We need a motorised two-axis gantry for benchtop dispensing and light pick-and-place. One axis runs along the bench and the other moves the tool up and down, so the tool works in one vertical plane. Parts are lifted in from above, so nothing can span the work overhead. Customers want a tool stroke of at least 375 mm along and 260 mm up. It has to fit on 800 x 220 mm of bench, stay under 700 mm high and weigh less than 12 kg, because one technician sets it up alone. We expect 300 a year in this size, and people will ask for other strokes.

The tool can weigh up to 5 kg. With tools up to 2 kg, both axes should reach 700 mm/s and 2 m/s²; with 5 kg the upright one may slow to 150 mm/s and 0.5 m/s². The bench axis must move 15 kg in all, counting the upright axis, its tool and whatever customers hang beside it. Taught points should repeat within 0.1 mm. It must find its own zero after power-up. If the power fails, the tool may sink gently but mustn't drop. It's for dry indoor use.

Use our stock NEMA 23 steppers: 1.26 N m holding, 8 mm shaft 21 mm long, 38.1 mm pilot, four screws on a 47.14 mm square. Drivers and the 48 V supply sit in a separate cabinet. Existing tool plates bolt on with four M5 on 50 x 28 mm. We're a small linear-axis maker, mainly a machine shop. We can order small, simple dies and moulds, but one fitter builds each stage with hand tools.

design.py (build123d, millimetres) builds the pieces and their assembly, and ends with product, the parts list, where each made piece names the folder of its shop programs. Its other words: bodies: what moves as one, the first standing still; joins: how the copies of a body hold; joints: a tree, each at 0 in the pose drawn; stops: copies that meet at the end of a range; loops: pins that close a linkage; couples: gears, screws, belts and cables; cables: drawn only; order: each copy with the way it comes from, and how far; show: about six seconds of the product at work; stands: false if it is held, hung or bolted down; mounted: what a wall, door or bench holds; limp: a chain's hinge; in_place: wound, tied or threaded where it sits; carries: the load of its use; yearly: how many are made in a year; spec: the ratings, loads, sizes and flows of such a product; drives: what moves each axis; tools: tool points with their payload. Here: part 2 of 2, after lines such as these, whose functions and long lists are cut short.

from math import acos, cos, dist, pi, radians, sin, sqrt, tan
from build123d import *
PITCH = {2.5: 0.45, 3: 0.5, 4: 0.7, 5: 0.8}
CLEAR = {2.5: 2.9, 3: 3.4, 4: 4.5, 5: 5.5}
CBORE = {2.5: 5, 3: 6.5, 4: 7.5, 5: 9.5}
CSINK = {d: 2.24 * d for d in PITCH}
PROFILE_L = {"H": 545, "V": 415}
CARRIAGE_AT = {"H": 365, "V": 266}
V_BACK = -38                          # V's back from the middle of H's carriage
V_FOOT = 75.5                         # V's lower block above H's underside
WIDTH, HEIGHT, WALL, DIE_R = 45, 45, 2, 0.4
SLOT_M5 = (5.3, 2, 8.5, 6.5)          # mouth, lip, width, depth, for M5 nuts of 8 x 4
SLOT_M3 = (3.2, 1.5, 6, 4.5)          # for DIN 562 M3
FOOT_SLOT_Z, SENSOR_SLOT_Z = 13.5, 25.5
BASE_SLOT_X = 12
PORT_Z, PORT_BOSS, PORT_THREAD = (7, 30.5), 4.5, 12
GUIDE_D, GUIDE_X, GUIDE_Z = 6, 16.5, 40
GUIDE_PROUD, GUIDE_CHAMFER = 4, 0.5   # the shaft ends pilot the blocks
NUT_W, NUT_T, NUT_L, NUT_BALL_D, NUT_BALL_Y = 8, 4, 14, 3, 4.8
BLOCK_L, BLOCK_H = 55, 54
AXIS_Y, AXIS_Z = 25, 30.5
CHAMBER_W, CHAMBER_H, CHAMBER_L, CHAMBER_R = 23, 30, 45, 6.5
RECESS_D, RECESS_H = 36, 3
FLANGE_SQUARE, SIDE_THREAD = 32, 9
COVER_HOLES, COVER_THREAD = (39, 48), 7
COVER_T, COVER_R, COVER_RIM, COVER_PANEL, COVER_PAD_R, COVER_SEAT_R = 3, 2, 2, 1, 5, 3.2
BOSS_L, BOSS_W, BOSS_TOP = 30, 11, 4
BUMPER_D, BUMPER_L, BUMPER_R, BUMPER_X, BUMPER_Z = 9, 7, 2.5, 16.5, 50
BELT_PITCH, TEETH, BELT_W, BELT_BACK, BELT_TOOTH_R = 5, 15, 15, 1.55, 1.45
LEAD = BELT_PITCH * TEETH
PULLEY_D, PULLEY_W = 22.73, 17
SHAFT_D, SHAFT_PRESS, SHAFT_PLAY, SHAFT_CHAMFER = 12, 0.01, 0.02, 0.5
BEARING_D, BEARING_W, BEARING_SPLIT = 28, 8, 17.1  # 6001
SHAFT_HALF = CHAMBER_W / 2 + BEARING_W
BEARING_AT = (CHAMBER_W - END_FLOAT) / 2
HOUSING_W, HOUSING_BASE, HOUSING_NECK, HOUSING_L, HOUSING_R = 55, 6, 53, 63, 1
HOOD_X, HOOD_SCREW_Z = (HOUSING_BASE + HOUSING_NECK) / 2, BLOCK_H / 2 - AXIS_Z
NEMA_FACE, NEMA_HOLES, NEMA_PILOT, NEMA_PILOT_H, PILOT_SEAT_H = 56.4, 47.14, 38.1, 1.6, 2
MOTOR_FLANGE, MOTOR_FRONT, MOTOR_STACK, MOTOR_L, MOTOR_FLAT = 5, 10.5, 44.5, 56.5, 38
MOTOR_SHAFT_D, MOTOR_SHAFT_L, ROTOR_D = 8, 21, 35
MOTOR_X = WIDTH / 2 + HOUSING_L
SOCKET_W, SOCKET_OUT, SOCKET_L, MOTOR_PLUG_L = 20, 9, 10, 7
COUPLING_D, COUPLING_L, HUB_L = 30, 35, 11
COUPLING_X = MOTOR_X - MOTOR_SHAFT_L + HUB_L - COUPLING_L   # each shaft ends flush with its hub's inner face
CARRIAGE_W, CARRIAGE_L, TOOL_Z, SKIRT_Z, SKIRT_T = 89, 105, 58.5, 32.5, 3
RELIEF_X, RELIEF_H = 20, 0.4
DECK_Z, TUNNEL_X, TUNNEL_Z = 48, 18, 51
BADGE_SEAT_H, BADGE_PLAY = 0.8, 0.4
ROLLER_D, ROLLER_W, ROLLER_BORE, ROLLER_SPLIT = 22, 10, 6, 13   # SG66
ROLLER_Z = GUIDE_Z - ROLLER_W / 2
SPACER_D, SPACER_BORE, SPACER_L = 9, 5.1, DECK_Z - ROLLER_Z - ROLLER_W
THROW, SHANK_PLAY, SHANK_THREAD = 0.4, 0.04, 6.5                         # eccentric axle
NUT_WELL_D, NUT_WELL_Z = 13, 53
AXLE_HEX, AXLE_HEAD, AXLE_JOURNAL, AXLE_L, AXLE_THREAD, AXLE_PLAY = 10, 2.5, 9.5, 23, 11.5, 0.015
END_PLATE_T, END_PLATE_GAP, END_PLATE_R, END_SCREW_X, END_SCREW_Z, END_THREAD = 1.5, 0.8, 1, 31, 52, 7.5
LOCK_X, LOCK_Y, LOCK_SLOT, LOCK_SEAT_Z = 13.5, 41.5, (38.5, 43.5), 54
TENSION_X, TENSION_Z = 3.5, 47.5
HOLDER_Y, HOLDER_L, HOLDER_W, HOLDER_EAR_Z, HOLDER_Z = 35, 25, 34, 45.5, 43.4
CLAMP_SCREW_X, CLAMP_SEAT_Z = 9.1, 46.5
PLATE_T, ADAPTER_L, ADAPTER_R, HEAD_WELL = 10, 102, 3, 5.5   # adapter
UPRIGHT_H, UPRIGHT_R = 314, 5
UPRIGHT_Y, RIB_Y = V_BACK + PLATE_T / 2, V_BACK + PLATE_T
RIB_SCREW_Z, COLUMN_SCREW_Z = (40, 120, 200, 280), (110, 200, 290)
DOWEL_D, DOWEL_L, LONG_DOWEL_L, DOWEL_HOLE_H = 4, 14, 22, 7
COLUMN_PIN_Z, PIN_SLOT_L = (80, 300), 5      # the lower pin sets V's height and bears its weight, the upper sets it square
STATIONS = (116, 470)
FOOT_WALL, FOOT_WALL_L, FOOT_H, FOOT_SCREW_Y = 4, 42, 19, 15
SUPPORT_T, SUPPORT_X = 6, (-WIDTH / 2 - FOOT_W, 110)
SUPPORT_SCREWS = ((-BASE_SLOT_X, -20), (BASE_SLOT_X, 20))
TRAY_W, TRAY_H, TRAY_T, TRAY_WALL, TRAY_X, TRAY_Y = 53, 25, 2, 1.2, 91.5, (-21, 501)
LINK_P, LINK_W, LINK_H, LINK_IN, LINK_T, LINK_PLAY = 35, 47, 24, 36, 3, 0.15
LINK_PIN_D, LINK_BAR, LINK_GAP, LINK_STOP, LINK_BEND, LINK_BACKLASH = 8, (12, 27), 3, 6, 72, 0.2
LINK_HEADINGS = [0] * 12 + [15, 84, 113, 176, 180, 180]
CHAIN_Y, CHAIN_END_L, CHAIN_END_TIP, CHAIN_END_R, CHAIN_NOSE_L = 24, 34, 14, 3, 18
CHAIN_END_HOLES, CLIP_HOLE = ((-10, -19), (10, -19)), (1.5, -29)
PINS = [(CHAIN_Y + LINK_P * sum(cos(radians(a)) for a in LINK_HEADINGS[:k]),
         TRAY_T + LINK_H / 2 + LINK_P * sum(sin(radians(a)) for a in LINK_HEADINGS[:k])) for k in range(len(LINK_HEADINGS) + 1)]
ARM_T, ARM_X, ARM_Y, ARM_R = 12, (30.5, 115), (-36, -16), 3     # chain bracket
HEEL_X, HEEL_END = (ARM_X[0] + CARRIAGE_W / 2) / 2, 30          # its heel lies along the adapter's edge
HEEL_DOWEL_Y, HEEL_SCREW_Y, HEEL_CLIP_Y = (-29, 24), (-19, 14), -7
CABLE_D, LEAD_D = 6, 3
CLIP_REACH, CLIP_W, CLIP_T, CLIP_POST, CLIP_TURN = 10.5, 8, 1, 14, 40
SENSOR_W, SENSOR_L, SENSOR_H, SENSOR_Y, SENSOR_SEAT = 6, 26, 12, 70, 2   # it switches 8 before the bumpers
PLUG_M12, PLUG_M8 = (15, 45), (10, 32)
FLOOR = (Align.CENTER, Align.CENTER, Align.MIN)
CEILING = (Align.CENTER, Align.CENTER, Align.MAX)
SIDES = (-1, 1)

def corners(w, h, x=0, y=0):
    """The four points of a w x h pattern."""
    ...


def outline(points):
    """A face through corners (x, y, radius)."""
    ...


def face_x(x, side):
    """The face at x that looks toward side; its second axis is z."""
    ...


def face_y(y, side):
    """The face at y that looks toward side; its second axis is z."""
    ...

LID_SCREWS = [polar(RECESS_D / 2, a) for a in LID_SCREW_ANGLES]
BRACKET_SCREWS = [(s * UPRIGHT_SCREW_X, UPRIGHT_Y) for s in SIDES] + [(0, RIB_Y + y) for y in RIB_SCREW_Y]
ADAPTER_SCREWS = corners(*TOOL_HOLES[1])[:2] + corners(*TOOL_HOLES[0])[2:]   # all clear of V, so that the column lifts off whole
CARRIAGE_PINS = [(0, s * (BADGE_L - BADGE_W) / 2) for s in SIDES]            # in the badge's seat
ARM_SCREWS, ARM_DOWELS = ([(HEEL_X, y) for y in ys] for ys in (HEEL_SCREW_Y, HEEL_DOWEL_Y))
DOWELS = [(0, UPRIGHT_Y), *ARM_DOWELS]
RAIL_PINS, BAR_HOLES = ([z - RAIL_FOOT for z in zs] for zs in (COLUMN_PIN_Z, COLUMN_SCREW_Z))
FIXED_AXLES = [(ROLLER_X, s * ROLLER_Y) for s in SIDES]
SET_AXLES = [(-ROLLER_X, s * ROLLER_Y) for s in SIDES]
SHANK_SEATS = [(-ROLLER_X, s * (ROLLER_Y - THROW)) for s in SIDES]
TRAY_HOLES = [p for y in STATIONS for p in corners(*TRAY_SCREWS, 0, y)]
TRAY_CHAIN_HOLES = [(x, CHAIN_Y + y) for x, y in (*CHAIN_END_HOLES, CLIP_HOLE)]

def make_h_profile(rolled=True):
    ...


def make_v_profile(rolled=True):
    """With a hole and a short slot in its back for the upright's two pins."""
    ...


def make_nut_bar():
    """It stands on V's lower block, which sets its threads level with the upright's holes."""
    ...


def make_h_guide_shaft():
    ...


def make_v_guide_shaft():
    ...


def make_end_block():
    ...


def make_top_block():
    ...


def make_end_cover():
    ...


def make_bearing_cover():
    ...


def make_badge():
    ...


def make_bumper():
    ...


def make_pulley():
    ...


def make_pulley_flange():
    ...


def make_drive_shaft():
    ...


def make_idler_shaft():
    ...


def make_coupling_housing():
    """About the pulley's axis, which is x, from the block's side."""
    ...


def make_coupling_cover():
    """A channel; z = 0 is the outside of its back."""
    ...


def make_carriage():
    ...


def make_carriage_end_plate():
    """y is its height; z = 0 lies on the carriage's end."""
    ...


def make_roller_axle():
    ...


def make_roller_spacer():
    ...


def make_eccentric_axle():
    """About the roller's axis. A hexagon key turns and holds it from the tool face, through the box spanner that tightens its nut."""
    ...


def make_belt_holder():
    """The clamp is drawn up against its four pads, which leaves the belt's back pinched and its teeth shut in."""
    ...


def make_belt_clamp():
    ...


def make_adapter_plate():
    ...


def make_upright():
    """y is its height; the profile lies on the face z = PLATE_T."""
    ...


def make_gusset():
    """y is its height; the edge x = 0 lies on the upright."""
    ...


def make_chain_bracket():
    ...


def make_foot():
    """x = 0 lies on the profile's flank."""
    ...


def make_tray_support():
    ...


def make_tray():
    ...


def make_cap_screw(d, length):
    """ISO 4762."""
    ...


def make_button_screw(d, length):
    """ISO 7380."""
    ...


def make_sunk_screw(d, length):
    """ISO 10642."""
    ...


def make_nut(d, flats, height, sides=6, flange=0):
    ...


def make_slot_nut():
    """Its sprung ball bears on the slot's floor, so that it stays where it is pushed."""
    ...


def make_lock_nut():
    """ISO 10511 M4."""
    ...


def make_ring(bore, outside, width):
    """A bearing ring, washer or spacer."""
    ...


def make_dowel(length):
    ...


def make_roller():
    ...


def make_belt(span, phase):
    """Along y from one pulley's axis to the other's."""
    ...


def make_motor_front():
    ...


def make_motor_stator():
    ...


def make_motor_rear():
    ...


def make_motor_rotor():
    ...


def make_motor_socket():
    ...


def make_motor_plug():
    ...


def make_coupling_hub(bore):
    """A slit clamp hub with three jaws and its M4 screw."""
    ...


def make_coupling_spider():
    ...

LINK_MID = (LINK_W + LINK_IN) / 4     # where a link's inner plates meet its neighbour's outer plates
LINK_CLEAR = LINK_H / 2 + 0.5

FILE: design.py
def chain_plates(male):
    """A pair of side plates about a joint at the origin, reaching toward -y: inner ones with pins, or outer ones with eyes and a stop."""
    inside, outside = (LINK_IN / 2, LINK_MID - LINK_PLAY) if male else (LINK_MID, LINK_W / 2)
    with BuildPart() as plates:
        with BuildSketch(Plane.YZ.offset(inside)):
            Circle(LINK_H / 2)
            Rectangle(LINK_CLEAR + 1, LINK_H, align=(Align.MAX, Align.CENTER))
            if not male:
                Rectangle(LINK_STOP - 2 * LINK_PLAY, LINK_H / 2, align=(Align.MIN, Align.MAX))
                Circle(LINK_PIN_D / 2 + LINK_PLAY, mode=Mode.SUBTRACT)
        extrude(amount=outside - inside)
        if male:
            with BuildSketch(Plane.YZ.offset(outside)):
                Circle(LINK_PIN_D / 2)
                Circle(LINK_PIN_D / 4, mode=Mode.SUBTRACT)
            extrude(amount=LINK_W / 2 - outside - 0.5)
        mirror(about=Plane.YZ)
    return plates.part


def make_chain_link():
    """Pins at y = 0 and eyes one pitch on; closed below, a bar above."""
    pins, eyes = Rot(0, 0, 180) * chain_plates(True), Pos(0, LINK_P, 0) * chain_plates(False)
    top, waist = LINK_H / 2, LINK_P - 2 * LINK_CLEAR
    heel = -sqrt(LINK_CLEAR ** 2 - LINK_STOP ** 2)
    with BuildPart() as link:
        with BuildSketch(Plane.YZ.offset(LINK_IN / 2)):
            Polygon((LINK_STOP, -top), (LINK_P - LINK_STOP, -top), (LINK_P - LINK_STOP, heel), (LINK_P - LINK_CLEAR, 0),
                    (LINK_P - LINK_CLEAR, top), (LINK_CLEAR, top), (LINK_CLEAR, 0), (LINK_STOP, heel), align=None)
            with Locations((0, 0), (LINK_P, 0)):
                Circle(LINK_CLEAR, mode=Mode.SUBTRACT)
        extrude(amount=(LINK_W - LINK_IN) / 2)
        mirror(about=Plane.YZ)
        add([pins, eyes])
        with Locations((0, LINK_P / 2, -top)):
            Box(LINK_IN - 2 * LINK_PLAY, LINK_P - LINK_GAP, LINK_T, align=FLOOR)
            Box(LINK_IN + 1, LINK_P - 18, LINK_T, align=FLOOR)
        with Locations((0, sum(LINK_BAR) / 2, top)):
            Box(LINK_IN - 2 * LINK_PLAY, LINK_BAR[1] - LINK_BAR[0], LINK_T, align=CEILING)
        with Locations((0, LINK_P / 2, top)):
            Box(LINK_IN + 1, waist, LINK_T, align=CEILING)
        with BuildSketch(*[Plane.YZ.offset(s * LINK_W / 2) for s in SIDES]):
            with Locations((LINK_P / 2, -3.5)):
                Rectangle(waist + 2, 13)
            with Locations((0, 0), (LINK_P, 0)):
                Circle(LINK_CLEAR + 1.5, mode=Mode.SUBTRACT)
            with Locations((LINK_P / 2, 5.5)):
                Rectangle(waist - 1, 1)
        extrude(amount=1.5, both=True, mode=Mode.SUBTRACT)
    return link.part


def make_chain_end(male):
    plates, top = chain_plates(male), LINK_H / 2
    with BuildPart() as end:
        cheek = [(-CHAIN_END_L, -top, 0), (-LINK_CLEAR, -top, 0), (-LINK_CLEAR, top, 0), (-LINK_CLEAR - 1, top, 0), (-CHAIN_END_L, CHAIN_END_TIP - top, CHAIN_END_R)]
        extrude(Plane.YZ * outline(cheek), amount=LINK_W / 2, both=True)
        with Locations(*[(s * (LINK_MID + LINK_W / 2) / 2, -CHAIN_END_L, 0) for s in SIDES]):
            Box(LINK_W / 2 - LINK_MID, 2 * CHAIN_NOSE_L, LINK_H, mode=Mode.SUBTRACT)
        with Locations((0, 0, LINK_T - top)):
            Box(LINK_IN, 2 * CHAIN_END_L, LINK_H, align=FLOOR, mode=Mode.SUBTRACT)
            with Locations(*CHAIN_END_HOLES):
                CounterSinkHole(CLEAR[4] / 2, CSINK[4] / 2, LINK_T, 90)
            with Locations(CLIP_HOLE):
                Hole(CLEAR[4] / 2, LINK_T)
        add(plates)
        if not male:
            with Locations((0, -LINK_CLEAR, -top)):
                Box(LINK_IN - 2 * LINK_PLAY, LINK_CLEAR - LINK_PLAY, LINK_T, align=(Align.CENTER, Align.MIN, Align.MIN))
    return end.part


def make_cable_clip(d):
    with BuildPart() as clip:
        with BuildSketch(Plane.XZ):
            with Locations((-CLIP_W / 2, 0)):
                Rectangle(CLIP_REACH + CLIP_W / 2, CLIP_T, align=(Align.MIN, Align.MIN))
            with Locations((CLIP_REACH, d / 2 + CLIP_T)):
                Circle(d / 2 + CLIP_T)
                Circle(d / 2, mode=Mode.SUBTRACT)
        extrude(amount=CLIP_W / 2, both=True)
        Hole(CLEAR[4] / 2)
    return clip.part


def make_home_sensor():
    """It senses upward from the middle of its top edge. An end plate's foot, 1 mm above, covers that spot from home to the bumpers; no other steel gets there."""
    with BuildPart() as sensor:
        with BuildSketch():
            RectangleRounded(SENSOR_L, SENSOR_H, 1)
        extrude(amount=SENSOR_W)
        with Locations((0, 0, SENSOR_W)):
            CounterBoreHole(CLEAR[3] / 2, CBORE[3] / 2, SENSOR_W - SENSOR_SEAT)
    return sensor.part


def make_line_plug(d, length):
    """A round plug with a coupling nut, a key and four pins; the cable enters at z = 0."""
    mouth = 0.35 * d
    with BuildPart() as plug:
        Cone(0.3 * d, 0.45 * d, length / 3, align=FLOOR)
        with Locations((0, 0, length)):
            Cylinder(0.45 * d, 2 * length / 3, align=CEILING)
            Cylinder(d / 2, length / 4, align=CEILING)
            Hole(mouth, length / 6)
        with Locations((0, 0, 5 * length / 6)):
            with PolarLocations(mouth / 2, 4, 45):
                Cylinder(0.5, length / 8, align=FLOOR)
            with Locations((mouth, 0)):
                Cylinder(0.7, length / 8, align=FLOOR)
    return plug.part


# ---------------------------------------------------------------- Places
AXES = ("H", "V")
MODULE_L = {a: PROFILE_L[a] + 2 * BLOCK_L for a in AXES}
BASE = Pos(0, 0, SUPPORT_T)
MODULE = {"H": BASE, "V": BASE * Pos(0, CARRIAGE_AT["H"] + V_BACK, V_FOOT) * Rot(90, 0, 0)}
ABOUT, OVER = Rot(0, 0, 180), Rot(180, 0, 0)
TURNS = (Location(), ABOUT)
# The four ends: H idler, H drive, V drive, V idler
ENDS = [MODULE[a] * place for a in AXES for place in (Location(), Pos(0, MODULE_L[a], 0) * ABOUT)]
HUBS = [MODULE[a] * Pos(0, y, AXIS_Z) for a in AXES for y in (AXIS_Y, MODULE_L[a] - AXIS_Y)]
PHASE = {a: (CARRIAGE_AT[a] + HOLDER_Y - AXIS_Y) % BELT_PITCH for a in AXES}
SPINDLES = [hub * Rot(-360 * PHASE[AXES[e // 2]] / LEAD, 0, 0) * Rot(0, 90, 0) for e, hub in enumerate(HUBS)]
DRIVES, IDLERS = SPINDLES[1:3], SPINDLES[::3]
COVERS = [end * Pos(0, 0, BLOCK_H / 2) * Rot(90, 0, 0) for end in ENDS]
LIDS = [hub * face_x(side * SHAFT_HALF, side).location for side, hubs in ((-1, HUBS), (1, HUBS[::3])) for hub in hubs]
HOUSINGS = [hub * Pos(WIDTH / 2, 0, 0) for hub in HUBS[1:3]]
MOTORS = [Pos(hub.position) * face_x(MOTOR_X, 1).location for hub in HUBS[1:3]]
SOCKETS = [motor * Pos((NEMA_FACE + SOCKET_OUT) / 2, 0, MOTOR_L - SOCKET_L - 1) for motor in MOTORS]
CARRIAGES = [MODULE[a] * Pos(0, CARRIAGE_AT[a], 0) for a in AXES]
CARRIAGE_ENDS = [carriage * turn for carriage in CARRIAGES for turn in TURNS]
ROLLERS = [carriage * Pos(*p, ROLLER_Z) for carriage in CARRIAGES for p in FIXED_AXLES + SET_AXLES]
ECCENTRICS = [carriage * Pos(*p, ROLLER_Z) * Rot(0, 0, -90 * s) for carriage in CARRIAGES for p, s in zip(SET_AXLES, SIDES)]
ADAPTER = CARRIAGES[0] * Pos(0, 0, TOOL_Z)
DECK = ADAPTER * Pos(0, 0, PLATE_T)
UPRIGHT = DECK * Pos(0, RIB_Y, 0) * Rot(90, 0, 0)
COLUMN_SCREWS = [UPRIGHT * Pos(s * BASE_SLOT_X, z) for z in COLUMN_SCREW_Z for s in SIDES]
FEET = [BASE * Pos(0, y, 0) * turn * Pos(WIDTH / 2, 0, 0) for y in STATIONS for turn in TURNS]
FOOT_SCREWS = [foot * Pos(0, s * FOOT_SCREW_Y, FOOT_SLOT_Z) * Rot(0, 90, 0) for foot in FEET for s in SIDES]
BASE_SCREWS = [BASE * Pos(x, station + y, 0) * OVER for station in STATIONS for x, y in SUPPORT_SCREWS]
LINKS = [BASE * Pos(TRAY_X, *pin) * Rot(heading, 0, 0) for pin, heading in zip(PINS, LINK_HEADINGS)]
CHAIN_ENDS = [BASE * Pos(TRAY_X, *pin) for pin in (PINS[0], PINS[-1])]
CHAIN_FLOORS = [end * Pos(0, 0, LINK_T - LINK_H / 2) for end in CHAIN_ENDS]
CLIPS = [CHAIN_FLOORS[0] * Pos(*CLIP_HOLE), CHAIN_FLOORS[1] * Pos(*CLIP_HOLE, CLIP_POST) * Rot(0, 0, CLIP_TURN)]
SENSORS = [MODULE[a] * Pos(0, y, SENSOR_SLOT_Z) * face_x(-WIDTH / 2, -1).location for a, y in (("H", MODULE_L["H"] - SENSOR_Y), ("V", SENSOR_Y))]
LEAD_CLIPS = [place * Rot(0, 0, 90) for place in (
    *[hub * Pos(0, s * FLANGE_SQUARE / 2, -FLANGE_SQUARE / 2) * face_x(-WIDTH / 2, -1).location for hub, s in zip(HUBS[1:3], SIDES)],
    DECK * Pos(HEEL_X, HEEL_CLIP_Y, ARM_T))]
POWER_PLUGS = [Pos(55, 680, PLUG_M12[0] / 2) * Rot(0, -90, 0), Pos(140, -85, PLUG_M12[0] / 2) * Rot(90, 0, 0)]
SENSOR_PLUGS = [Pos(-30, 690, PLUG_M8[0] / 2) * Rot(-90, 0, 0), Pos(160, -95, PLUG_M8[0] / 2) * Rot(90, 0, 0)]


def at(places, piece):
    return [place * piece for place in places]


def up(z):
    return Pos(0, 0, z)


if __name__ == "__main__":
    assembly = Compound(children=[
        MODULE["H"] * Pos(0, BLOCK_L, 0) * make_h_profile(),  # H profile-1
        MODULE["V"] * Pos(0, BLOCK_L, 0) * make_v_profile(),  # V profile-1
        *at([MODULE["H"] * Pos(s * GUIDE_X, BLOCK_L - GUIDE_PROUD, GUIDE_Z) * Rot(-90, 0, 0) for s in SIDES], make_h_guide_shaft()),  # H guide shaft
        *at([MODULE["V"] * Pos(s * GUIDE_X, BLOCK_L - GUIDE_PROUD, GUIDE_Z) * Rot(-90, 0, 0) for s in SIDES], make_v_guide_shaft()),  # V guide shaft
        *at([p * up(-SLOT_M5[1]) * OVER for p in FOOT_SCREWS + BASE_SCREWS], make_slot_nut()),  # Slot nut
        *at([MODULE["V"] * Pos(s * BASE_SLOT_X, BLOCK_L, SLOT_M5[1]) for s in SIDES], make_nut_bar()),  # Nut bar

        *at(ENDS[:3], make_end_block()),  # End block
        ENDS[3] * make_top_block(),  # Top block-1
        *at([end * Pos(0, CHAMBER_L, z) * Rot(90, 0, 0) for end in ENDS for z in PORT_Z], make_cap_screw(5, 20)),  # Block screw
        *at([end * Pos(s * BUMPER_X, BLOCK_L, BUMPER_Z) * Rot(-90, 0, 0) for end in ENDS for s in SIDES], make_bumper()),  # Bumper
        *at(COVERS, make_end_cover()),  # End cover
        *at([cover * Pos(*p, COVER_T - COVER_PANEL) for cover in COVERS for p in corners(*COVER_HOLES)], make_button_screw(3, 8)),  # End cover screw
        *at([cover * up(BOSS_TOP) for cover in COVERS] + [CARRIAGES[1] * up(TOOL_Z - RELIEF_H - BADGE_SEAT_H) * Rot(0, 0, 90)], make_badge()),  # Badge
        *at(LIDS, make_bearing_cover()),  # Bearing cover
        *at([lid * Pos(*p, RECESS_H) for lid in LIDS for p in LID_SCREWS], make_sunk_screw(3, 8)),  # Bearing cover screw

        *at(DRIVES, make_drive_shaft()),  # Drive shaft
        *at(IDLERS, make_idler_shaft()),  # Idler shaft
        *at(SPINDLES, make_pulley()),  # Pulley
        *at([p * way * up(PULLEY_W / 2) for p in SPINDLES for way in (OVER, Location())], make_pulley_flange()),  # Pulley flange
        *at([p * up(z) for p in SPINDLES for z in (-BEARING_AT - BEARING_W, BEARING_AT)], make_ring(SHAFT_D, BEARING_SPLIT, BEARING_W)),  # Bearing inner ring
        *at([p * up(z) for p in SPINDLES for z in (-BEARING_AT - BEARING_W, BEARING_AT)], make_ring(BEARING_SPLIT + 0.1, BEARING_D, BEARING_W)),  # Bearing outer ring
        HUBS[0] * Pos(-BELT_W / 2, 0, 0) * make_belt(MODULE_L["H"] - 2 * AXIS_Y, PHASE["H"]),  # H belt-1
        HUBS[2] * Pos(-BELT_W / 2, 0, 0) * make_belt(MODULE_L["V"] - 2 * AXIS_Y, PHASE["V"]),  # V belt-1

        *at(HOUSINGS, make_coupling_housing()),  # Coupling housing
        *at([h * Pos(HOUSING_BASE, *p) * Rot(0, 90, 0) for h in HOUSINGS for p in corners(FLANGE_SQUARE, FLANGE_SQUARE)], make_cap_screw(4, 12)),  # Housing screw
        *at([h * Pos(HOOD_X, 0, BLOCK_H - AXIS_Z) for h in HOUSINGS], make_coupling_cover()),  # Coupling cover
        *at([h * Pos(HOOD_X, s * HOUSING_W / 2, HOOD_SCREW_Z) * Rot(-90 * s, 0, 0) for h in HOUSINGS for s in SIDES], make_sunk_screw(3, 8)),  # Coupling cover screw
        *at([p * up(COUPLING_X) * Rot(0, 0, 90) for p in DRIVES], make_coupling_hub(SHAFT_D)),  # Pulley hub
        *at([p * up(COUPLING_X + HUB_L) * Rot(0, 0, 90) for p in DRIVES], make_coupling_spider()),  # Coupling spider
        *at([p * up(COUPLING_X + COUPLING_L) * Rot(0, 0, -90) * OVER for p in DRIVES], make_coupling_hub(MOTOR_SHAFT_D)),  # Motor hub
        *at(MOTORS, make_motor_front()),  # Motor front cap
        *at([m * up(MOTOR_FRONT) for m in MOTORS], make_motor_stator()),  # Motor stator
        *at([m * up(MOTOR_STACK) for m in MOTORS], make_motor_rear()),  # Motor rear cap
        *at(MOTORS, make_motor_rotor()),  # Motor rotor
        *at(SOCKETS, make_motor_socket()),  # Motor socket
        *at(SOCKETS, make_motor_plug()),  # Motor plug
        *at([m * Pos(*p, MOTOR_FLANGE) for m in MOTORS for p in corners(NEMA_HOLES, NEMA_HOLES)], make_cap_screw(5, 14)),  # Motor screw

        *at(CARRIAGES, make_carriage()),  # Carriage
        *at([c * Pos(*p, ROLLER_Z) for c in CARRIAGES for p in FIXED_AXLES], make_roller_axle()),  # Roller axle
        *at(ECCENTRICS, make_eccentric_axle()),  # Eccentric axle
        *at(ROLLERS, make_ring(ROLLER_BORE, ROLLER_SPLIT, ROLLER_W)),  # Roller inner ring
        *at([p * up(ROLLER_W / 2) for p in ROLLERS], make_roller()),  # Roller
        *at([c * Pos(*p, DECK_Z - SPACER_L) for c in CARRIAGES for p in FIXED_AXLES + SHANK_SEATS], make_roller_spacer()),  # Roller spacer
        *at([c * Pos(*p, NUT_WELL_Z) for c in CARRIAGES for p in SHANK_SEATS], make_nut(5, 8, 5, flange=11.8)),  # Axle nut
        *at([end * Pos(0, HOLDER_Y, 0) for end in CARRIAGE_ENDS], make_belt_holder()),  # Belt holder
        *at([end * Pos(0, HOLDER_Y, 0) for end in CARRIAGE_ENDS], make_belt_clamp()),  # Belt clamp
        *at([end * Pos(s * CLAMP_SCREW_X, HOLDER_Y, CLAMP_SEAT_Z) for end in CARRIAGE_ENDS for s in SIDES], make_cap_screw(2.5, 10)),  # Clamp screw
        *at([end * Pos(s * TENSION_X, HOLDER_Y + HOLDER_L / 2, TENSION_Z) * Rot(-90, 0, 0) for end in CARRIAGE_ENDS for s in SIDES], make_cap_screw(3, 35)),  # Tension screw
        *at([end * Pos(s * LOCK_X, LOCK_Y, LOCK_SEAT_Z) for end in CARRIAGE_ENDS for s in SIDES], make_cap_screw(3, 8)),  # Holder screw
        *at([end * face_y(CARRIAGE_L / 2, 1).location for end in CARRIAGE_ENDS], make_carriage_end_plate()),  # Carriage end plate
        *at([end * Pos(s * END_SCREW_X, CARRIAGE_L / 2 + END_PLATE_T, END_SCREW_Z) * Rot(-90, 0, 0) for end in CARRIAGE_ENDS for s in SIDES], make_button_screw(3, 8)),  # End plate screw

        ADAPTER * make_adapter_plate(),  # Adapter plate-1
        UPRIGHT * make_upright(),  # Upright-1
        DECK * Pos(0, RIB_Y, 0) * Plane.YZ.location * make_gusset(),  # Gusset-1
        *at([ADAPTER * Pos(*p) for p in DOWELS] + [UPRIGHT * Pos(0, z) for z in COLUMN_PIN_Z], make_dowel(DOWEL_L)),  # Dowel
        *at([ADAPTER * Pos(*p, (PLATE_T - LONG_DOWEL_L) / 2) for p in CARRIAGE_PINS], make_dowel(LONG_DOWEL_L)),  # Long dowel
        *at([ADAPTER * Pos(*p, PLATE_T - HEAD_WELL) for p in ADAPTER_SCREWS], make_cap_screw(5, 14)),  # Adapter screw
        *at([ADAPTER * Pos(*p, HEAD_WELL) * OVER for p in BRACKET_SCREWS], make_cap_screw(5, 16)),  # Bracket screw
        *at([UPRIGHT * Pos(0, z, PLATE_T - HEAD_WELL) for z in RIB_SCREW_Z], make_cap_screw(5, 16)),  # Gusset screw
        *at([p * OVER for p in COLUMN_SCREWS], make_cap_screw(5, 16)),  # Column screw

        *at([Pos(0, y, 0) for y in STATIONS], make_tray_support()),  # Tray support
        *at([p * up(SUPPORT_T) for p in BASE_SCREWS], make_sunk_screw(5, 12)),  # Support screw
        *at(FEET, make_foot()),  # Foot
        *at([p * up(FOOT_WALL) for p in FOOT_SCREWS], make_cap_screw(5, 10)),  # Foot screw
        BASE * Pos(TRAY_X, 0, 0) * make_tray(),  # Tray-1
        *at([BASE * Pos(TRAY_X + x, y, TRAY_T) for x, y in TRAY_HOLES], make_sunk_screw(3, 6)),  # Tray screw

        DECK * make_chain_bracket(),  # Chain bracket-1
        *at([DECK * Pos(*p, ARM_T) for p in ARM_SCREWS], make_button_screw(4, 20)),  # Chain bracket screw
        CHAIN_ENDS[0] * make_chain_end(False),  # Chain fixed end-1
        *at(LINKS, make_chain_link()),  # Chain link
        CHAIN_ENDS[1] * make_chain_end(True),  # Chain moving end-1
        *at([floor * Pos(*p) for floor in CHAIN_FLOORS for p in CHAIN_END_HOLES], make_sunk_screw(4, 10)),  # Chain screw
        *at([BASE * Pos(TRAY_X + x, y) * OVER for x, y in TRAY_CHAIN_HOLES], make_lock_nut()),  # Chain nut
        CLIPS[0] * make_cable_clip(CABLE_D + LEAD_D),  # Bundle clip-1
        CLIPS[1] * make_cable_clip(CABLE_D),  # Cable clip-1
        *at(LEAD_CLIPS, make_cable_clip(LEAD_D)),  # Lead clip
        *at([clip * up(CLIP_T) for clip in LEAD_CLIPS], make_button_screw(4, 8)),  # Lead clip screw
        *at([clip * up(CLIP_T) for clip in CLIPS], make_ring(4.3, 9, 0.8)),  # Clip washer
        CLIPS[1] * up(-CLIP_POST) * make_ring(4.3, 8, CLIP_POST),  # Clip spacer-1
        CLIPS[0] * up(CLIP_T + 0.8) * make_button_screw(4, 12),  # Short clip screw-1
        CLIPS[1] * up(CLIP_T + 0.8) * make_button_screw(4, 25),  # Long clip screw-1

        *at(SENSORS, make_home_sensor()),  # Home sensor
        *at([p * up(SENSOR_SEAT) for p in SENSORS], make_cap_screw(3, 6)),  # Sensor screw
        *at([p * up(-SLOT_M3[1]) * OVER for p in SENSORS], make_nut(3, 5.5, 1.8, sides=4)),  # Sensor nut
        *at(POWER_PLUGS, make_line_plug(*PLUG_M12)),  # Power plug
        *at(SENSOR_PLUGS, make_line_plug(*PLUG_M8)),  # Sensor plug
    ])


# ---------------------------------------------------------------- The product
def spot(place, x=0, y=0, z=0):
    return [round(v, 3) for v in (place * Pos(x, y, z)).position]


def way(place, x=0, y=0, z=0):
    return [round(b - a, 3) for a, b in zip(spot(place), spot(place, x, y, z))]


def copies(name, count, share=0):
    """The names of count copies; share 1 is the second lot of that many, and so on."""
    return [f"{name}-{share * count + k + 1}" for k in range(count)]


def put(names, direction, travel):
    return {"put": [names] if isinstance(names, str) else names, "from": list(direction), "travel": travel}


def made(name, material, finish, **more):
    return {name: {"folder": name.lower().replace(" ", "_"), "material": material, "finish": finish, **more}}


def thread(male, d, start, end):
    return {"male": male, "d": d, "pitch": PITCH[d], "from": list(start), "to": list(end)}


RIGHT, LEFT, ABOVE, BELOW, FRONT, BEHIND = (1, 0, 0), (-1, 0, 0), (0, 0, 1), (0, 0, -1), (0, -1, 0), (0, 1, 0)
BLOCKS = copies("End block", 3) + ["Top block-1"]
SHAFTS = ["Idler shaft-1", "Drive shaft-1", "Drive shaft-2", "Idler shaft-2"]
WHEELS = ["H idler", "H drive", "V drive", "V idler"]
CARRIERS, RIDERS = ("frame", "column"), ("column", "tool carriage")
MOTOR_CASE = ("Motor front cap", "Motor stator", "Motor rear cap", "Motor socket")
TRUCK_SET = {"Carriage": 1, "Roller axle": 2, "Eccentric axle": 2, "Roller inner ring": 4, "Roller spacer": 4, "Axle nut": 2}
CARRIAGE_SET = {**TRUCK_SET, "Belt holder": 2, "Belt clamp": 2, "Clamp screw": 4, "Tension screw": 4, "Holder screw": 4, "Carriage end plate": 2, "End plate screw": 4}
RAIL_SET = {"Block screw": 4, "Bumper": 4, "End cover": 2, "End cover screw": 8, "Badge": 2, "Bearing outer ring": 4, "Coupling housing": 1,
            "Housing screw": 4, "Coupling cover": 1, "Coupling cover screw": 2, "Motor plug": 1, "Motor screw": 4, "Home sensor": 1,
            "Sensor screw": 1, "Sensor nut": 1, "Lead clip": 1, "Lead clip screw": 1, **dict.fromkeys(MOTOR_CASE, 1)}
MODULE_LIDS = ((0, 1, 4), (2, 3, 5))
MODULE_NUTS = (copies("Slot nut", 12), copies("Nut bar", 2))
STOP_AT = BLOCK_L + BUMPER_L + CARRIAGE_L / 2 + END_PLATE_T
RANGE = {a: [STOP_AT - CARRIAGE_AT[a], MODULE_L[a] - STOP_AT - CARRIAGE_AT[a]] for a in AXES}
LINK_BODIES = [f"link {k + 1}" for k in range(len(LINKS))]
RESTING = 3


def bends(headings):
    """The bend at each of the chain's pins, but for the one that closes the loop."""
    return [b - a for k, (a, b) in enumerate(zip([0] + headings, headings + [180])) if k != RESTING]


def module_steps(m):
    """How module m (0 for H, 1 for V) is put together."""
    axis, n, ends = AXES[m], m + 1, (2 * m, 2 * m + 1)
    along, top, under = way(MODULE[axis], y=1), way(MODULE[axis], z=1), way(MODULE[axis], z=-1)
    length = MODULE_L[axis]

    def lid(k, side):
        return [put(f"Bearing cover-{k + 1}", side, 10), put(copies("Bearing cover screw", 3, k), side, 15)]

    def bearing(k, side):
        return [put(f"Pulley flange-{k}", side, 60), put([f"Bearing inner ring-{k}", f"Bearing outer ring-{k}"], side, 60)]

    # The shafts are laid into their open seats, and the rail goes through the rolls that close the lips on them
    steps = [{"put": [f"{axis} profile-1"]}, put(f"{axis} guide shaft-1", LEFT, 10), put(f"{axis} guide shaft-2", RIGHT, 10),
             put(MODULE_NUTS[m] + [f"Sensor nut-{n}"], along, length),
             {"group": f"{axis} carriage", "steps": [
                 {"put": [f"Carriage-{n}"]}, put(copies("Roller spacer", 4, m), under, 25),
                 *[put(list(pair), under, 25) for pair in zip(copies("Roller inner ring", 4, m), copies("Roller", 4, m))],
                 put(copies("Roller axle", 2, m) + copies("Eccentric axle", 2, m), under, 30), put(copies("Axle nut", 2, m), top, 15)]},
             put(f"@{axis} carriage", along, length)]
    for e in ends:
        out = way(ENDS[e], y=-1)
        steps += [{"group": f"{WHEELS[e]} block", "steps": [{"put": [BLOCKS[e]]}, put(copies("Bumper", 2, e), way(ENDS[e], y=1), 15)]},
                  put(f"@{WHEELS[e]} block", out, 20), put(copies("Block screw", 2, e), out, 70), *lid(e, LEFT),
                  {"group": f"{WHEELS[e]} set", "steps": [
                      {"put": [SHAFTS[e]]}, *bearing(2 * e + 1, LEFT), put(f"Pulley-{e + 1}", RIGHT, 65), *bearing(2 * e + 2, RIGHT)]},
                  put(f"@{WHEELS[e]} set", RIGHT, 50)]
    steps += [*lid(4 + m, RIGHT), {"put": [f"{axis} belt-1"], "in_place": "threaded"}]
    rolling = [c for name, count in {**TRUCK_SET, "Roller": 4}.items() for c in copies(name, count, m)]
    for e in ends:   # the carriage is rolled aside while a grip is closed on the belt's end, and then back over it
        aside = {"aside": dict.fromkeys(rolling, way(CARRIAGE_ENDS[e], y=-CARRIAGE_L / 2))}
        steps += [put(f"Belt clamp-{e + 1}", way(CARRIAGE_ENDS[e], y=-1), HOLDER_L) | aside, put(f"Belt holder-{e + 1}", top, 20) | aside,
                  put(copies("Clamp screw", 2, e), top, 20) | aside]
        rolling += [f"Belt clamp-{e + 1}", f"Belt holder-{e + 1}", *copies("Clamp screw", 2, e)]
    for e in ends:
        tip, out = way(CARRIAGE_ENDS[e], y=1), way(ENDS[e], y=-1)
        steps += [put(copies("Tension screw", 2, e), tip, 45), put(copies("Holder screw", 2, e), top, 20),
                  {"put": [f"Carriage end plate-{e + 1}"], "path": [[20 * v for v in tip], [35 * v for v in top]]},
                  put(copies("End plate screw", 2, e), tip, 15),
                  put(f"End cover-{e + 1}", out, 10), put(copies("End cover screw", 4, e), out, 15), put(f"Badge-{e + 1}", out, 5)]
    return steps + [
        put(f"Coupling housing-{n}", RIGHT, 45), put(copies("Housing screw", 4, m), RIGHT, 75), put(f"Pulley hub-{n}", RIGHT, 50),
        put(f"Coupling spider-{n}", RIGHT, 40),
        {"group": f"{axis} motor", "steps": [{"put": [f"{name}-{n}" for name in (*MOTOR_CASE, "Motor rotor")]}, put(f"Motor hub-{n}", LEFT, 25)]},
        put(f"@{axis} motor", RIGHT, 40), put(copies("Motor screw", 4, m), RIGHT, 70),
        put(f"Coupling cover-{n}", top, 60), put(f"Coupling cover screw-{2 * m + 1}", [-v for v in along], 15), put(f"Coupling cover screw-{2 * m + 2}", along, 15),
        put(f"Home sensor-{n}", LEFT, 15), put(f"Sensor screw-{n}", LEFT, 20), put(f"Lead clip-{n}", LEFT, 15), put(f"Lead clip screw-{n}", LEFT, 20),
        put(f"Motor plug-{n}", LEFT, 10)]

def chain_pose(shift, settled=1):
    def headings(first, bend):
        return [(1 - settled) * drawn + settled * min(max((k - first) * bend, 0), 180) for k, drawn in enumerate(LINK_HEADINGS)]

    def root(rising, low, high):
        for _ in range(22):
            middle = (low + high) / 2
            low, high = (low, middle) if rising(middle) > 0 else (middle, high)
        return low

    def loop(first):
        return headings(first, root(lambda bend: PINS[-1][1] - PINS[0][1] - LINK_P * sum(sin(radians(a)) for a in headings(first, bend)), 30, 90))

    laid = loop(root(lambda first: PINS[0][0] + LINK_P * sum(cos(radians(a)) for a in loop(first)) - PINS[-1][0] - shift, 0, len(LINKS) - 3.5))
    return {link: round(bend - drawn, 3) for link, bend, drawn in zip(LINK_BODIES, bends(laid), bends(LINK_HEADINGS)) if link != LINK_BODIES[RESTING - 1]}


def transfer(start, end, lift, seconds):
    count = round(abs(end[0] - start[0]) / 4)
    clock = [acos(1 - 2 * k / count) / pi for k in range(count + 1)]
    steps = []
    for k in range(1, count + 1):
        h, v = (a + (b - a) * k / count for a, b in zip(start, end))
        steps.append({"move": {"H": round(h, 3), "V": round(v + lift * sin(pi * clock[k]), 1), **chain_pose(h)},
                      "seconds": round(seconds * (clock[k] - clock[k - 1]), 3), "steady": True})
    return steps


def plunge(start, end, settle, seconds):
    parts = [(1 - cos(pi * k / 8)) / 2 for k in range(1, 9)]
    return [{"move": {"V": round(start + (end - start) * f, 1), **chain_pose(0, f if settle else 1 - f)}, "seconds": seconds / 8, "steady": True} for f in parts]


def through_chain(x, z=0):
    """A cable's way from the chain's moving end to its fixed end, x and z off the links' middle."""
    return [[body, spot(link, x, LINK_P / 2, z), way(link, y=-1)] for body, link in zip(LINK_BODIES[::-1], LINKS[::-1])]


BLACK, BRONZE, PAINTED = "#1e1f22 anodised", "#8d8775 anodised", "#1e1f22 paint"
AL, EXTRUDED = "aluminium 6061-T6", "aluminium 6063-T6"
MOTOR = "NEMA 23 stepper motor, 56 mm, 1.8 deg, 1.26 N m, 2.8 A, for a 48 V driver, 8 mm shaft"
COUPLING = "jaw coupling D30 L35, clamp hubs, bores 12 and 8, 7 N m"
CHAIN = "drag chain 18 x 36, pitch 35, R28, with end brackets"
ROLLER = "SG66 U-groove track roller bearing 6 x 22 x 10, double row, sealed"
CLIP_EYE, LEAD_EYE = ((CLIP_REACH, 0, d / 2 + CLIP_T) for d in (CABLE_D, LEAD_D))
TRAY_MOUTH, OFF_TRAY = BASE * Pos(TRAY_X + TRAY_W / 2 - TRAY_WALL, TRAY_Y[0], TRAY_T), (0.65, -0.75, -0.2)

product = {
    "name": "Belt-driven two-axis linear stage",
    "yearly": 300,
    "pieces": {
        **made("H profile", EXTRUDED, BRONZE, set=True), **made("V profile", EXTRUDED, BRONZE, set=True),
        **made("H guide shaft", "hardened shaft steel", "chrome"), **made("V guide shaft", "hardened shaft steel", "chrome"),
        **made("Nut bar", "mild steel S235", "blackened steel", threads=[thread(False, 5, (0, y, 0), (0, y, NUT_T)) for y in BAR_HOLES]),
        **made("End block", AL, BLACK), **made("Top block", AL, BLACK),
        **made("End cover", "ABS", "#1e1f22 plastic"), **made("Bearing cover", "PA6-GF30", "#1e1f22 plastic"),
        **made("Bumper", "TPU", "#e0303a plastic"), **made("Badge", "acrylic", "#d0202a plastic"),
        **made("Drive shaft", "steel C45", "steel"), **made("Idler shaft", "steel C45", "steel"),
        **made("Pulley", AL, "aluminium"), **made("Pulley flange", AL, "aluminium"),
        **made("Coupling housing", AL, BLACK), **made("Coupling cover", EXTRUDED, BLACK),
        **made("Carriage", EXTRUDED, BLACK, threads=[thread(False, 5, (*p, DECK_Z), (*p, TOOL_Z)) for p in FIXED_AXLES]),
        **made("Carriage end plate", "steel DC01", PAINTED),
        **made("Roller axle", "alloy steel 42CrMo4", "zinc steel", threads=[thread(True, 5, (0, 0, AXLE_L), (0, 0, AXLE_L - AXLE_THREAD))]),
        **made("Roller spacer", "free-cutting steel 11SMnPb30", "blackened steel"),
        **made("Eccentric axle", "alloy steel 42CrMo4", "zinc steel", threads=[thread(True, 5, (THROW, 0, AXLE_L), (THROW, 0, AXLE_L - SHANK_THREAD))]),
        **made("Belt holder", AL, BLACK), **made("Belt clamp", "mild steel S235", "blackened steel"),
        **made("Adapter plate", AL, BLACK), **made("Upright", AL, BLACK), **made("Gusset", AL, BLACK),
        **made("Foot", AL, BLACK), **made("Tray support", AL, BLACK), **made("Tray", EXTRUDED, "aluminium"),
        **made("Chain bracket", AL, BLACK),
        "Motor front cap": {"bought": MOTOR, "finish": "aluminium", "grams": 70},
        "Motor stator": {"bought": MOTOR, "finish": "black paint", "grams": 340},
        "Motor rear cap": {"bought": MOTOR, "finish": "aluminium", "grams": 70},
        "Motor rotor": {"bought": MOTOR, "finish": "steel", "grams": 218},
        "Motor socket": {"bought": MOTOR, "finish": "black plastic", "grams": 2},
        "Motor plug": {"bought": "keyed 4-pin motor plug with latch, 5 A", "finish": "black plastic", "material": "PA6", "grams": 2},
        "Pulley hub": {"bought": COUPLING, "finish": "aluminium", "material": "aluminium 7075-T6", "grams": 23},
        "Motor hub": {"bought": COUPLING, "finish": "aluminium", "material": "aluminium 7075-T6", "grams": 25},
        "Coupling spider": {"bought": COUPLING, "finish": "red plastic", "material": "TPU", "grams": 4},
        "Bearing inner ring": {"bought": "BEARING 6001"}, "Bearing outer ring": {"bought": "BEARING 6001"},
        "Roller inner ring": {"bought": ROLLER, "finish": "steel", "material": "bearing steel 100Cr6", "grams": 5},
        "Roller": {"bought": ROLLER, "finish": "steel", "material": "bearing steel 100Cr6", "grams": 15},
        "H belt": {"bought": "timing belt HTD 5M, 15 wide, polyurethane with steel cords, cut to 248 teeth", "finish": "#333438 plastic", "material": "TPU", "grams": 75},
        "V belt": {"bought": "timing belt HTD 5M, 15 wide, polyurethane with steel cords, cut to 196 teeth", "finish": "#333438 plastic", "material": "TPU", "grams": 60},
        "Chain link": {"bought": CHAIN, "finish": "black plastic", "material": "PA6-GF30", "grams": 15},
        "Chain fixed end": {"bought": CHAIN, "finish": "black plastic", "material": "PA6-GF30", "grams": 12},
        "Chain moving end": {"bought": CHAIN, "finish": "black plastic", "material": "PA6-GF30", "grams": 12},
        **{name: {"bought": f"nylon P-clip cable clamp, {d} mm", "finish": "black plastic", "material": "PA6", "grams": 0.3}
           for name, d in (("Lead clip", LEAD_D), ("Cable clip", CABLE_D), ("Bundle clip", CABLE_D + LEAD_D))},
        "Clip spacer": {"bought": "spacer sleeve 4.3 x 8 x 14", "finish": "black plastic", "material": "PA6", "grams": 0.5},
        "Home sensor": {"bought": "flat inductive proximity sensor, 24 V 15 mA, NPN normally closed, 2.5 mm", "finish": "black plastic", "grams": 6},
        "Power plug": {"bought": "M12 cable plug, 4 pins, keyed, 60 V 4 A", "finish": "black plastic", "grams": 18},
        "Sensor plug": {"bought": "M8 cable plug, 4 pins, keyed, 30 V 3 A", "finish": "black plastic", "grams": 7},
        "Slot nut": {"bought": "T-slot nut M5 with spring ball, 8 x 4 x 14", "finish": "zinc steel", "material": "mild steel S235", "grams": 2.9, "threads": [thread(False, 5, (0, 0, 0), (0, 0, NUT_T))]},
        "Sensor nut": {"bought": "square nut DIN 562 M3", "finish": "zinc steel", "material": "mild steel S235", "grams": 0.3, "threads": [thread(False, 3, (0, 0, 0), (0, 0, 1.8))]},
        "Axle nut": {"bought": "flange nut DIN 6923 M5", "finish": "zinc steel", "material": "mild steel S235", "grams": 1.8, "threads": [thread(False, 5, (0, 0, 0), (0, 0, 5))]},
        "Chain nut": {"bought": "ISO10511 M4"}, "Clip washer": {"bought": "ISO7089 M4"}, "Dowel": {"bought": "ISO2338 4x14"}, "Long dowel": {"bought": "ISO2338 4x22"},
        "End plate screw": {"bought": "ISO7380 M3x8"},
        **{name: {"bought": size, "finish": "zinc steel"} for name, size in {
            "Block screw": "ISO4762 M5x20", "End cover screw": "ISO7380 M3x8", "Bearing cover screw": "ISO10642 M3x8", "Housing screw": "ISO4762 M4x12",
            "Coupling cover screw": "ISO10642 M3x8", "Motor screw": "ISO4762 M5x14", "Clamp screw": "ISO4762 M2.5x10", "Tension screw": "ISO4762 M3x35",
            "Holder screw": "ISO4762 M3x8", "Adapter screw": "ISO4762 M5x14", "Bracket screw": "ISO4762 M5x16", "Gusset screw": "ISO4762 M5x16",
            "Column screw": "ISO4762 M5x16", "Support screw": "ISO10642 M5x12", "Foot screw": "ISO4762 M5x10", "Tray screw": "ISO10642 M3x6",
            "Chain bracket screw": "ISO7380 M4x20", "Chain screw": "ISO10642 M4x10", "Short clip screw": "ISO7380 M4x12",
            "Long clip screw": "ISO7380 M4x25", "Lead clip screw": "ISO7380 M4x8", "Sensor screw": "ISO4762 M3x6"}.items()},
    },
    "bodies": {
        "frame": ["H profile-1"],
        "column": [
            *[c for name, count in CARRIAGE_SET.items() for c in copies(name, count)], *[c for name, count in RAIL_SET.items() for c in copies(name, count, 1)],
            "V profile-1", *copies("V guide shaft", 2), "V belt-1", *BLOCKS[2:], *MODULE_NUTS[1],
            *[c for k in MODULE_LIDS[1] for c in (f"Bearing cover-{k + 1}", *copies("Bearing cover screw", 3, k))],
            "Adapter plate-1", "Upright-1", "Gusset-1", *copies("Dowel", 5), *copies("Long dowel", 2), *copies("Adapter screw", 4), *copies("Bracket screw", 4),
            *copies("Gusset screw", 4), *copies("Column screw", 6), "Chain bracket-1", *copies("Chain bracket screw", 2), "Chain moving end-1",
            *copies("Chain screw", 2, 1), "Cable clip-1", "Lead clip-3", "Lead clip screw-3", "Clip washer-2", "Clip spacer-1", "Long clip screw-1"],
        "tool carriage": [c for name, count in CARRIAGE_SET.items() for c in copies(name, count, 1)] + ["Badge-5"],
        **{wheel: [SHAFTS[e], f"Pulley-{e + 1}", *copies("Pulley flange", 2, e), *copies("Bearing inner ring", 2, e),
                   *[f"{name}-{e}" for name in ("Pulley hub", "Coupling spider", "Motor hub", "Motor rotor") if "drive" in wheel]] for e, wheel in enumerate(WHEELS)},
        **{f"roller {k + 1}": [f"Roller-{k + 1}"] for k in range(len(ROLLERS))},
        **{body: [f"Chain link-{k + 1}"] for k, body in enumerate(LINK_BODIES)},
    },
    "joins": [
        *[[shaft, f"{a} profile-1", "crimp"] for a in AXES for shaft in copies(f"{a} guide shaft", 2)],
        *[[bumper, block, "press"] for e, block in enumerate(BLOCKS) for bumper in copies("Bumper", 2, e)],
        *[[piece, shaft, "press"] for e, shaft in enumerate(SHAFTS) for piece in (f"Pulley-{e + 1}", *copies("Bearing inner ring", 2, e))],
        *[[f"Badge-{k + 1}", seat, "glue"] for k, seat in enumerate(copies("End cover", 4) + ["Carriage-2"])],
        *[[f"{hub}-{n}", f"{shaft}-{n}", "clamp"] for n in (1, 2) for hub, shaft in (("Pulley hub", "Drive shaft"), ("Motor hub", "Motor rotor"))],
        *[[f"Motor plug-{n}", f"Motor socket-{n}", "press"] for n in (1, 2)],
        # Dowels are m6 in H7 where they are pressed, drawn at size
        *[[dowel, "Adapter plate-1", "press"] for dowel in copies("Dowel", 3) + copies("Long dowel", 2)],
        *[[dowel, "Upright-1", "press"] for dowel in copies("Dowel", 5)[3:]],
    ],
    "joints": [
        *[{"name": a, "type": "slide", "on": CARRIERS[m], "moves": RIDERS[m], "at": spot(CARRIAGES[m], z=GUIDE_Z), "axis": way(MODULE[a], y=1), "range": RANGE[a]}
          for m, a in enumerate(AXES)],
        *[{"name": wheel, "type": "hinge", "on": CARRIERS[e // 2], "moves": wheel, "at": spot(HUBS[e]), "axis": LEFT} for e, wheel in enumerate(WHEELS)],
        *[{"name": f"roller {k + 1}", "type": "hinge", "on": RIDERS[k // 4], "moves": f"roller {k + 1}", "at": spot(p, z=ROLLER_W / 2), "axis": way(p, z=1)}
          for k, p in enumerate(ROLLERS)],
        # The first link lies on the tray; the others have a little backlash at their stops
        *[{"name": body, "type": "hinge", "moves": body, "range": [-bend - (LINK_BACKLASH if k else 0), LINK_BEND - bend], "limp": True,
           **({"on": ["frame", *LINK_BODIES][k], "at": spot(link), "axis": RIGHT} if k < RESTING else
              {"on": [*LINK_BODIES, "column"][k + 1], "at": spot(link, y=LINK_P), "axis": LEFT})}
          for k, (body, link, bend) in enumerate(zip(LINK_BODIES, LINKS, bends(LINK_HEADINGS)))],
    ],
    "loops": [{"between": LINK_BODIES[RESTING - 1:RESTING + 1], "at": spot(LINKS[RESTING]), "axis": RIGHT}],
    "stops": [{"joint": a, "at": RANGE[a][k], "between": [f"Carriage end plate-{2 * m + 2 - k}", f"Bumper-{4 * m + 2 * k + 1}"]} for m, a in enumerate(AXES) for k in (0, 1)],
    "couples": [
        *[{"follows": wheel, "drive": AXES[e // 2], "ratio": 360 / LEAD, "between": [f"Pulley-{e + 1}", f"Belt clamp-{e + 1}"], "belt": f"{AXES[e // 2]} belt-1"} for e, wheel in enumerate(WHEELS)],
        *[{"follows": f"roller {k + 1}", "drive": AXES[k // 4], "between": [f"Roller-{k + 1}", f"{AXES[k // 4]} guide shaft-{2 - k // 2 % 2}"], "friction": True} for k in range(len(ROLLERS))],
    ],
    # Pull-out torque at 48 V on a pitch radius of 11.94: rated is the 0.75 N m left at 700 mm/s, peak the 1.0 N m up to 200 mm/s; at rest it holds 105 N.
    # The controller's limits: H 2 m/s2, which asks 40 N with 15 kg and tilts the carriage with 13.4 N m (130 N along a roller's axis);
    # V 700 mm/s and 2 m/s2 up to 2 kg (35 N), 150 mm/s and 0.5 m/s2 up to 5 kg (62 N); soft limits 2 mm short of the bumpers.
    "drives": [{"joint": a, "by": [f"Motor stator-{m + 1}", f"Motor rotor-{m + 1}"], "rated": 63, "peak": 84, "speed": 700, "brake": False} for m, a in enumerate(AXES)],
    "tools": [{"on": "Carriage-2", "at": spot(CARRIAGES[1], z=TOOL_Z), "payload_kg": 5}],
    # The controller stands in a cabinet of its own; the stage ends at four keyed plugs.
    #   48 V, 6.7 A safety extra-low voltage supply, fused at 6.3 A, clamped at 56 V and buffered for 0.5 s, through contactor K1 to both drivers:
    #     driver H, 4.2 A peak, set to 2.8 A rms (4.0 A peak) -> Power plug-1 -> motor cable -> Motor plug-1
    #     driver V, the same, at full current when idle -> relay K2 -> Power plug-2 -> motor cable, through the drag chain -> Motor plug-2
    #     motor cable: 4 x 0.5 mm2 unshielded TPE chain cable, 6 across, 9 A, least moving radius 30; the chain's loop has 39
    #   24 V, 1 A supply, buffered likewise, for the controller, the safety relay, K1, K2 and two sensors of 15 mA:
    #     safety relay <- stop button (two break contacts) and mains monitor
    #     input HOME H <- Sensor plug-1 <- 3 x 0.14 mm2 <- Home sensor-1
    #     input HOME V <- Sensor plug-2 <- 3 x 0.14 mm2, through the drag chain <- Home sensor-2
    #   On a stop or a mains failure both axes ramp to rest; after 0.4 s the safety relay drops K1, which cuts both drivers, and K2.
    #   K2's break contacts put each of V's windings (0.9 ohm, 2.5 mH) across a bipolar capacitor of 470 uF, 63 V, so that the motor brakes
    #   with no supply: 5 kg sinks at 0.17 m/s (2.7 A) and meets the bumpers with 0.1 J. V is parked down before it is unplugged.
    #   No mains reaches the stage. The motors run open loop: no encoder, holding brake or fan.
    "cables": [
        {"d": CABLE_D, "finish": "black rubber", "through": [["frame", spot(SOCKETS[0], z=-MOTOR_PLUG_L), LEFT], ["frame", spot(POWER_PLUGS[0]), LEFT]]},
        {"d": CABLE_D, "finish": "black rubber", "through": [
            ["column", spot(SOCKETS[1], z=-MOTOR_PLUG_L), LEFT], ["column", spot(CLIPS[1], *CLIP_EYE), way(CLIPS[1], y=1)], *through_chain(3, -3)[:1], *through_chain(10)[2:],
            ["frame", spot(CLIPS[0], *CLIP_EYE), FRONT], ["frame", spot(TRAY_MOUTH, -6, 0, 5), OFF_TRAY], ["frame", spot(POWER_PLUGS[1]), FRONT]]},
        {"d": LEAD_D, "finish": "black rubber", "through": [
            ["frame", spot(SENSORS[0], -SENSOR_L / 2, 0, SENSOR_W / 2), BEHIND], ["frame", spot(LEAD_CLIPS[0], *LEAD_EYE), BEHIND], ["frame", spot(SENSOR_PLUGS[0]), BEHIND]]},
        {"d": LEAD_D, "finish": "black rubber", "through": [
            ["column", spot(SENSORS[1], SENSOR_L / 2, 0, SENSOR_W / 2), BELOW], ["column", spot(LEAD_CLIPS[1], *LEAD_EYE), BELOW],
            ["column", spot(DECK, -40, -38, 4), BEHIND], ["column", spot(DECK, -40, -5, 3), BEHIND], ["column", spot(DECK, -4, 22, 6), RIGHT],
            ["column", spot(LEAD_CLIPS[2], *LEAD_EYE), RIGHT], ["column", spot(CHAIN_ENDS[1], -24, -24, 10), RIGHT],
            ["column", spot(CHAIN_ENDS[1], -5, -2, 4), BEHIND], *through_chain(0)[1:2], *through_chain(5, 3)[2:5], *through_chain(9, 5)[5:],
            ["frame", spot(CLIPS[0] * up(CABLE_D), *LEAD_EYE), FRONT], ["frame", spot(TRAY_MOUTH, -6, 0, 10.5), OFF_TRAY], ["frame", spot(SENSOR_PLUGS[1]), FRONT]]},
    ],
    # Fixed roller axles and all screws that clamp metal on metal are set with medium thread locker
    "order": [
        *module_steps(0),
        put(copies("Tray support", 2), BELOW, 15), put(copies("Support screw", 4), BELOW, 20), put(copies("Foot", 4), ABOVE, 60),
        *[put(copies("Foot screw", 2, k), way(foot, x=1), 20) for k, foot in enumerate(FEET)],
        put("Tray-1", ABOVE, 60), put(copies("Tray screw", 8), ABOVE, 35),
        {"group": "bracket", "steps": [
            {"put": ["Adapter plate-1"]}, put(copies("Dowel", 3) + copies("Long dowel", 2), ABOVE, 20), put("Upright-1", ABOVE, 15), put("Gusset-1", ABOVE, UPRIGHT_H),
            put(copies("Bracket screw", 4), BELOW, 25), put(copies("Gusset screw", 4), FRONT, 25), put(copies("Dowel", 5)[3:], FRONT, 15)]},
        put("@bracket", ABOVE, 20), put(copies("Adapter screw", 4), ABOVE, 25),
        put("Chain bracket-1", ABOVE, 20), put(copies("Chain bracket screw", 2), ABOVE, 30), put("Lead clip-3", ABOVE, 20), put("Lead clip screw-3", ABOVE, 20),
        put(["Chain fixed end-1", "Chain moving end-1"], ABOVE, 40), *[{"put": [link], "in_place": "opened"} for link in copies("Chain link", len(LINKS))],
        put(copies("Chain screw", 4), ABOVE, 30), put("Clip spacer-1", ABOVE, 30), put(["Bundle clip-1", "Cable clip-1"], ABOVE, 30), put(copies("Clip washer", 2), ABOVE, 30),
        put(["Short clip screw-1", "Long clip screw-1"], ABOVE, 40), put(copies("Chain nut", 3), BELOW, 10),
        {"group": "V module", "steps": [*module_steps(1), put("Badge-5", FRONT, 5)]},
        put("@V module", FRONT, 80), put(copies("Column screw", 6), BEHIND, 25),
        put(copies("Power plug", 2) + copies("Sensor plug", 2), ABOVE, 70),
    ],
    "show": [*plunge(0, -148, True, 1), *transfer((0, -148), (-247, -148), 150, 2), *transfer((-247, -148), (172, 141), 0, 2),
             *transfer((172, 141), (0, 141), 0, 1), *plunge(141, 0, False, 1)],
    # 5 kg on the tool face; with that, V itself and 5.2 kg more, H has its rated 15 kg
    "carries": [{"on": ["Carriage-2"], "newtons": 49}, {"on": ["Adapter plate-1"], "newtons": 51}],
    "stands": False,
    "mounted": copies("Tray support", 2),   # by eight M5 of the user's, through feet and supports together
    "spec": {
        "grams": 9200,
        "volts": 48,
        "mates": [["Coupling housing-1", "NEMA 23"], ["Coupling housing-2", "NEMA 23"]],
    },
}
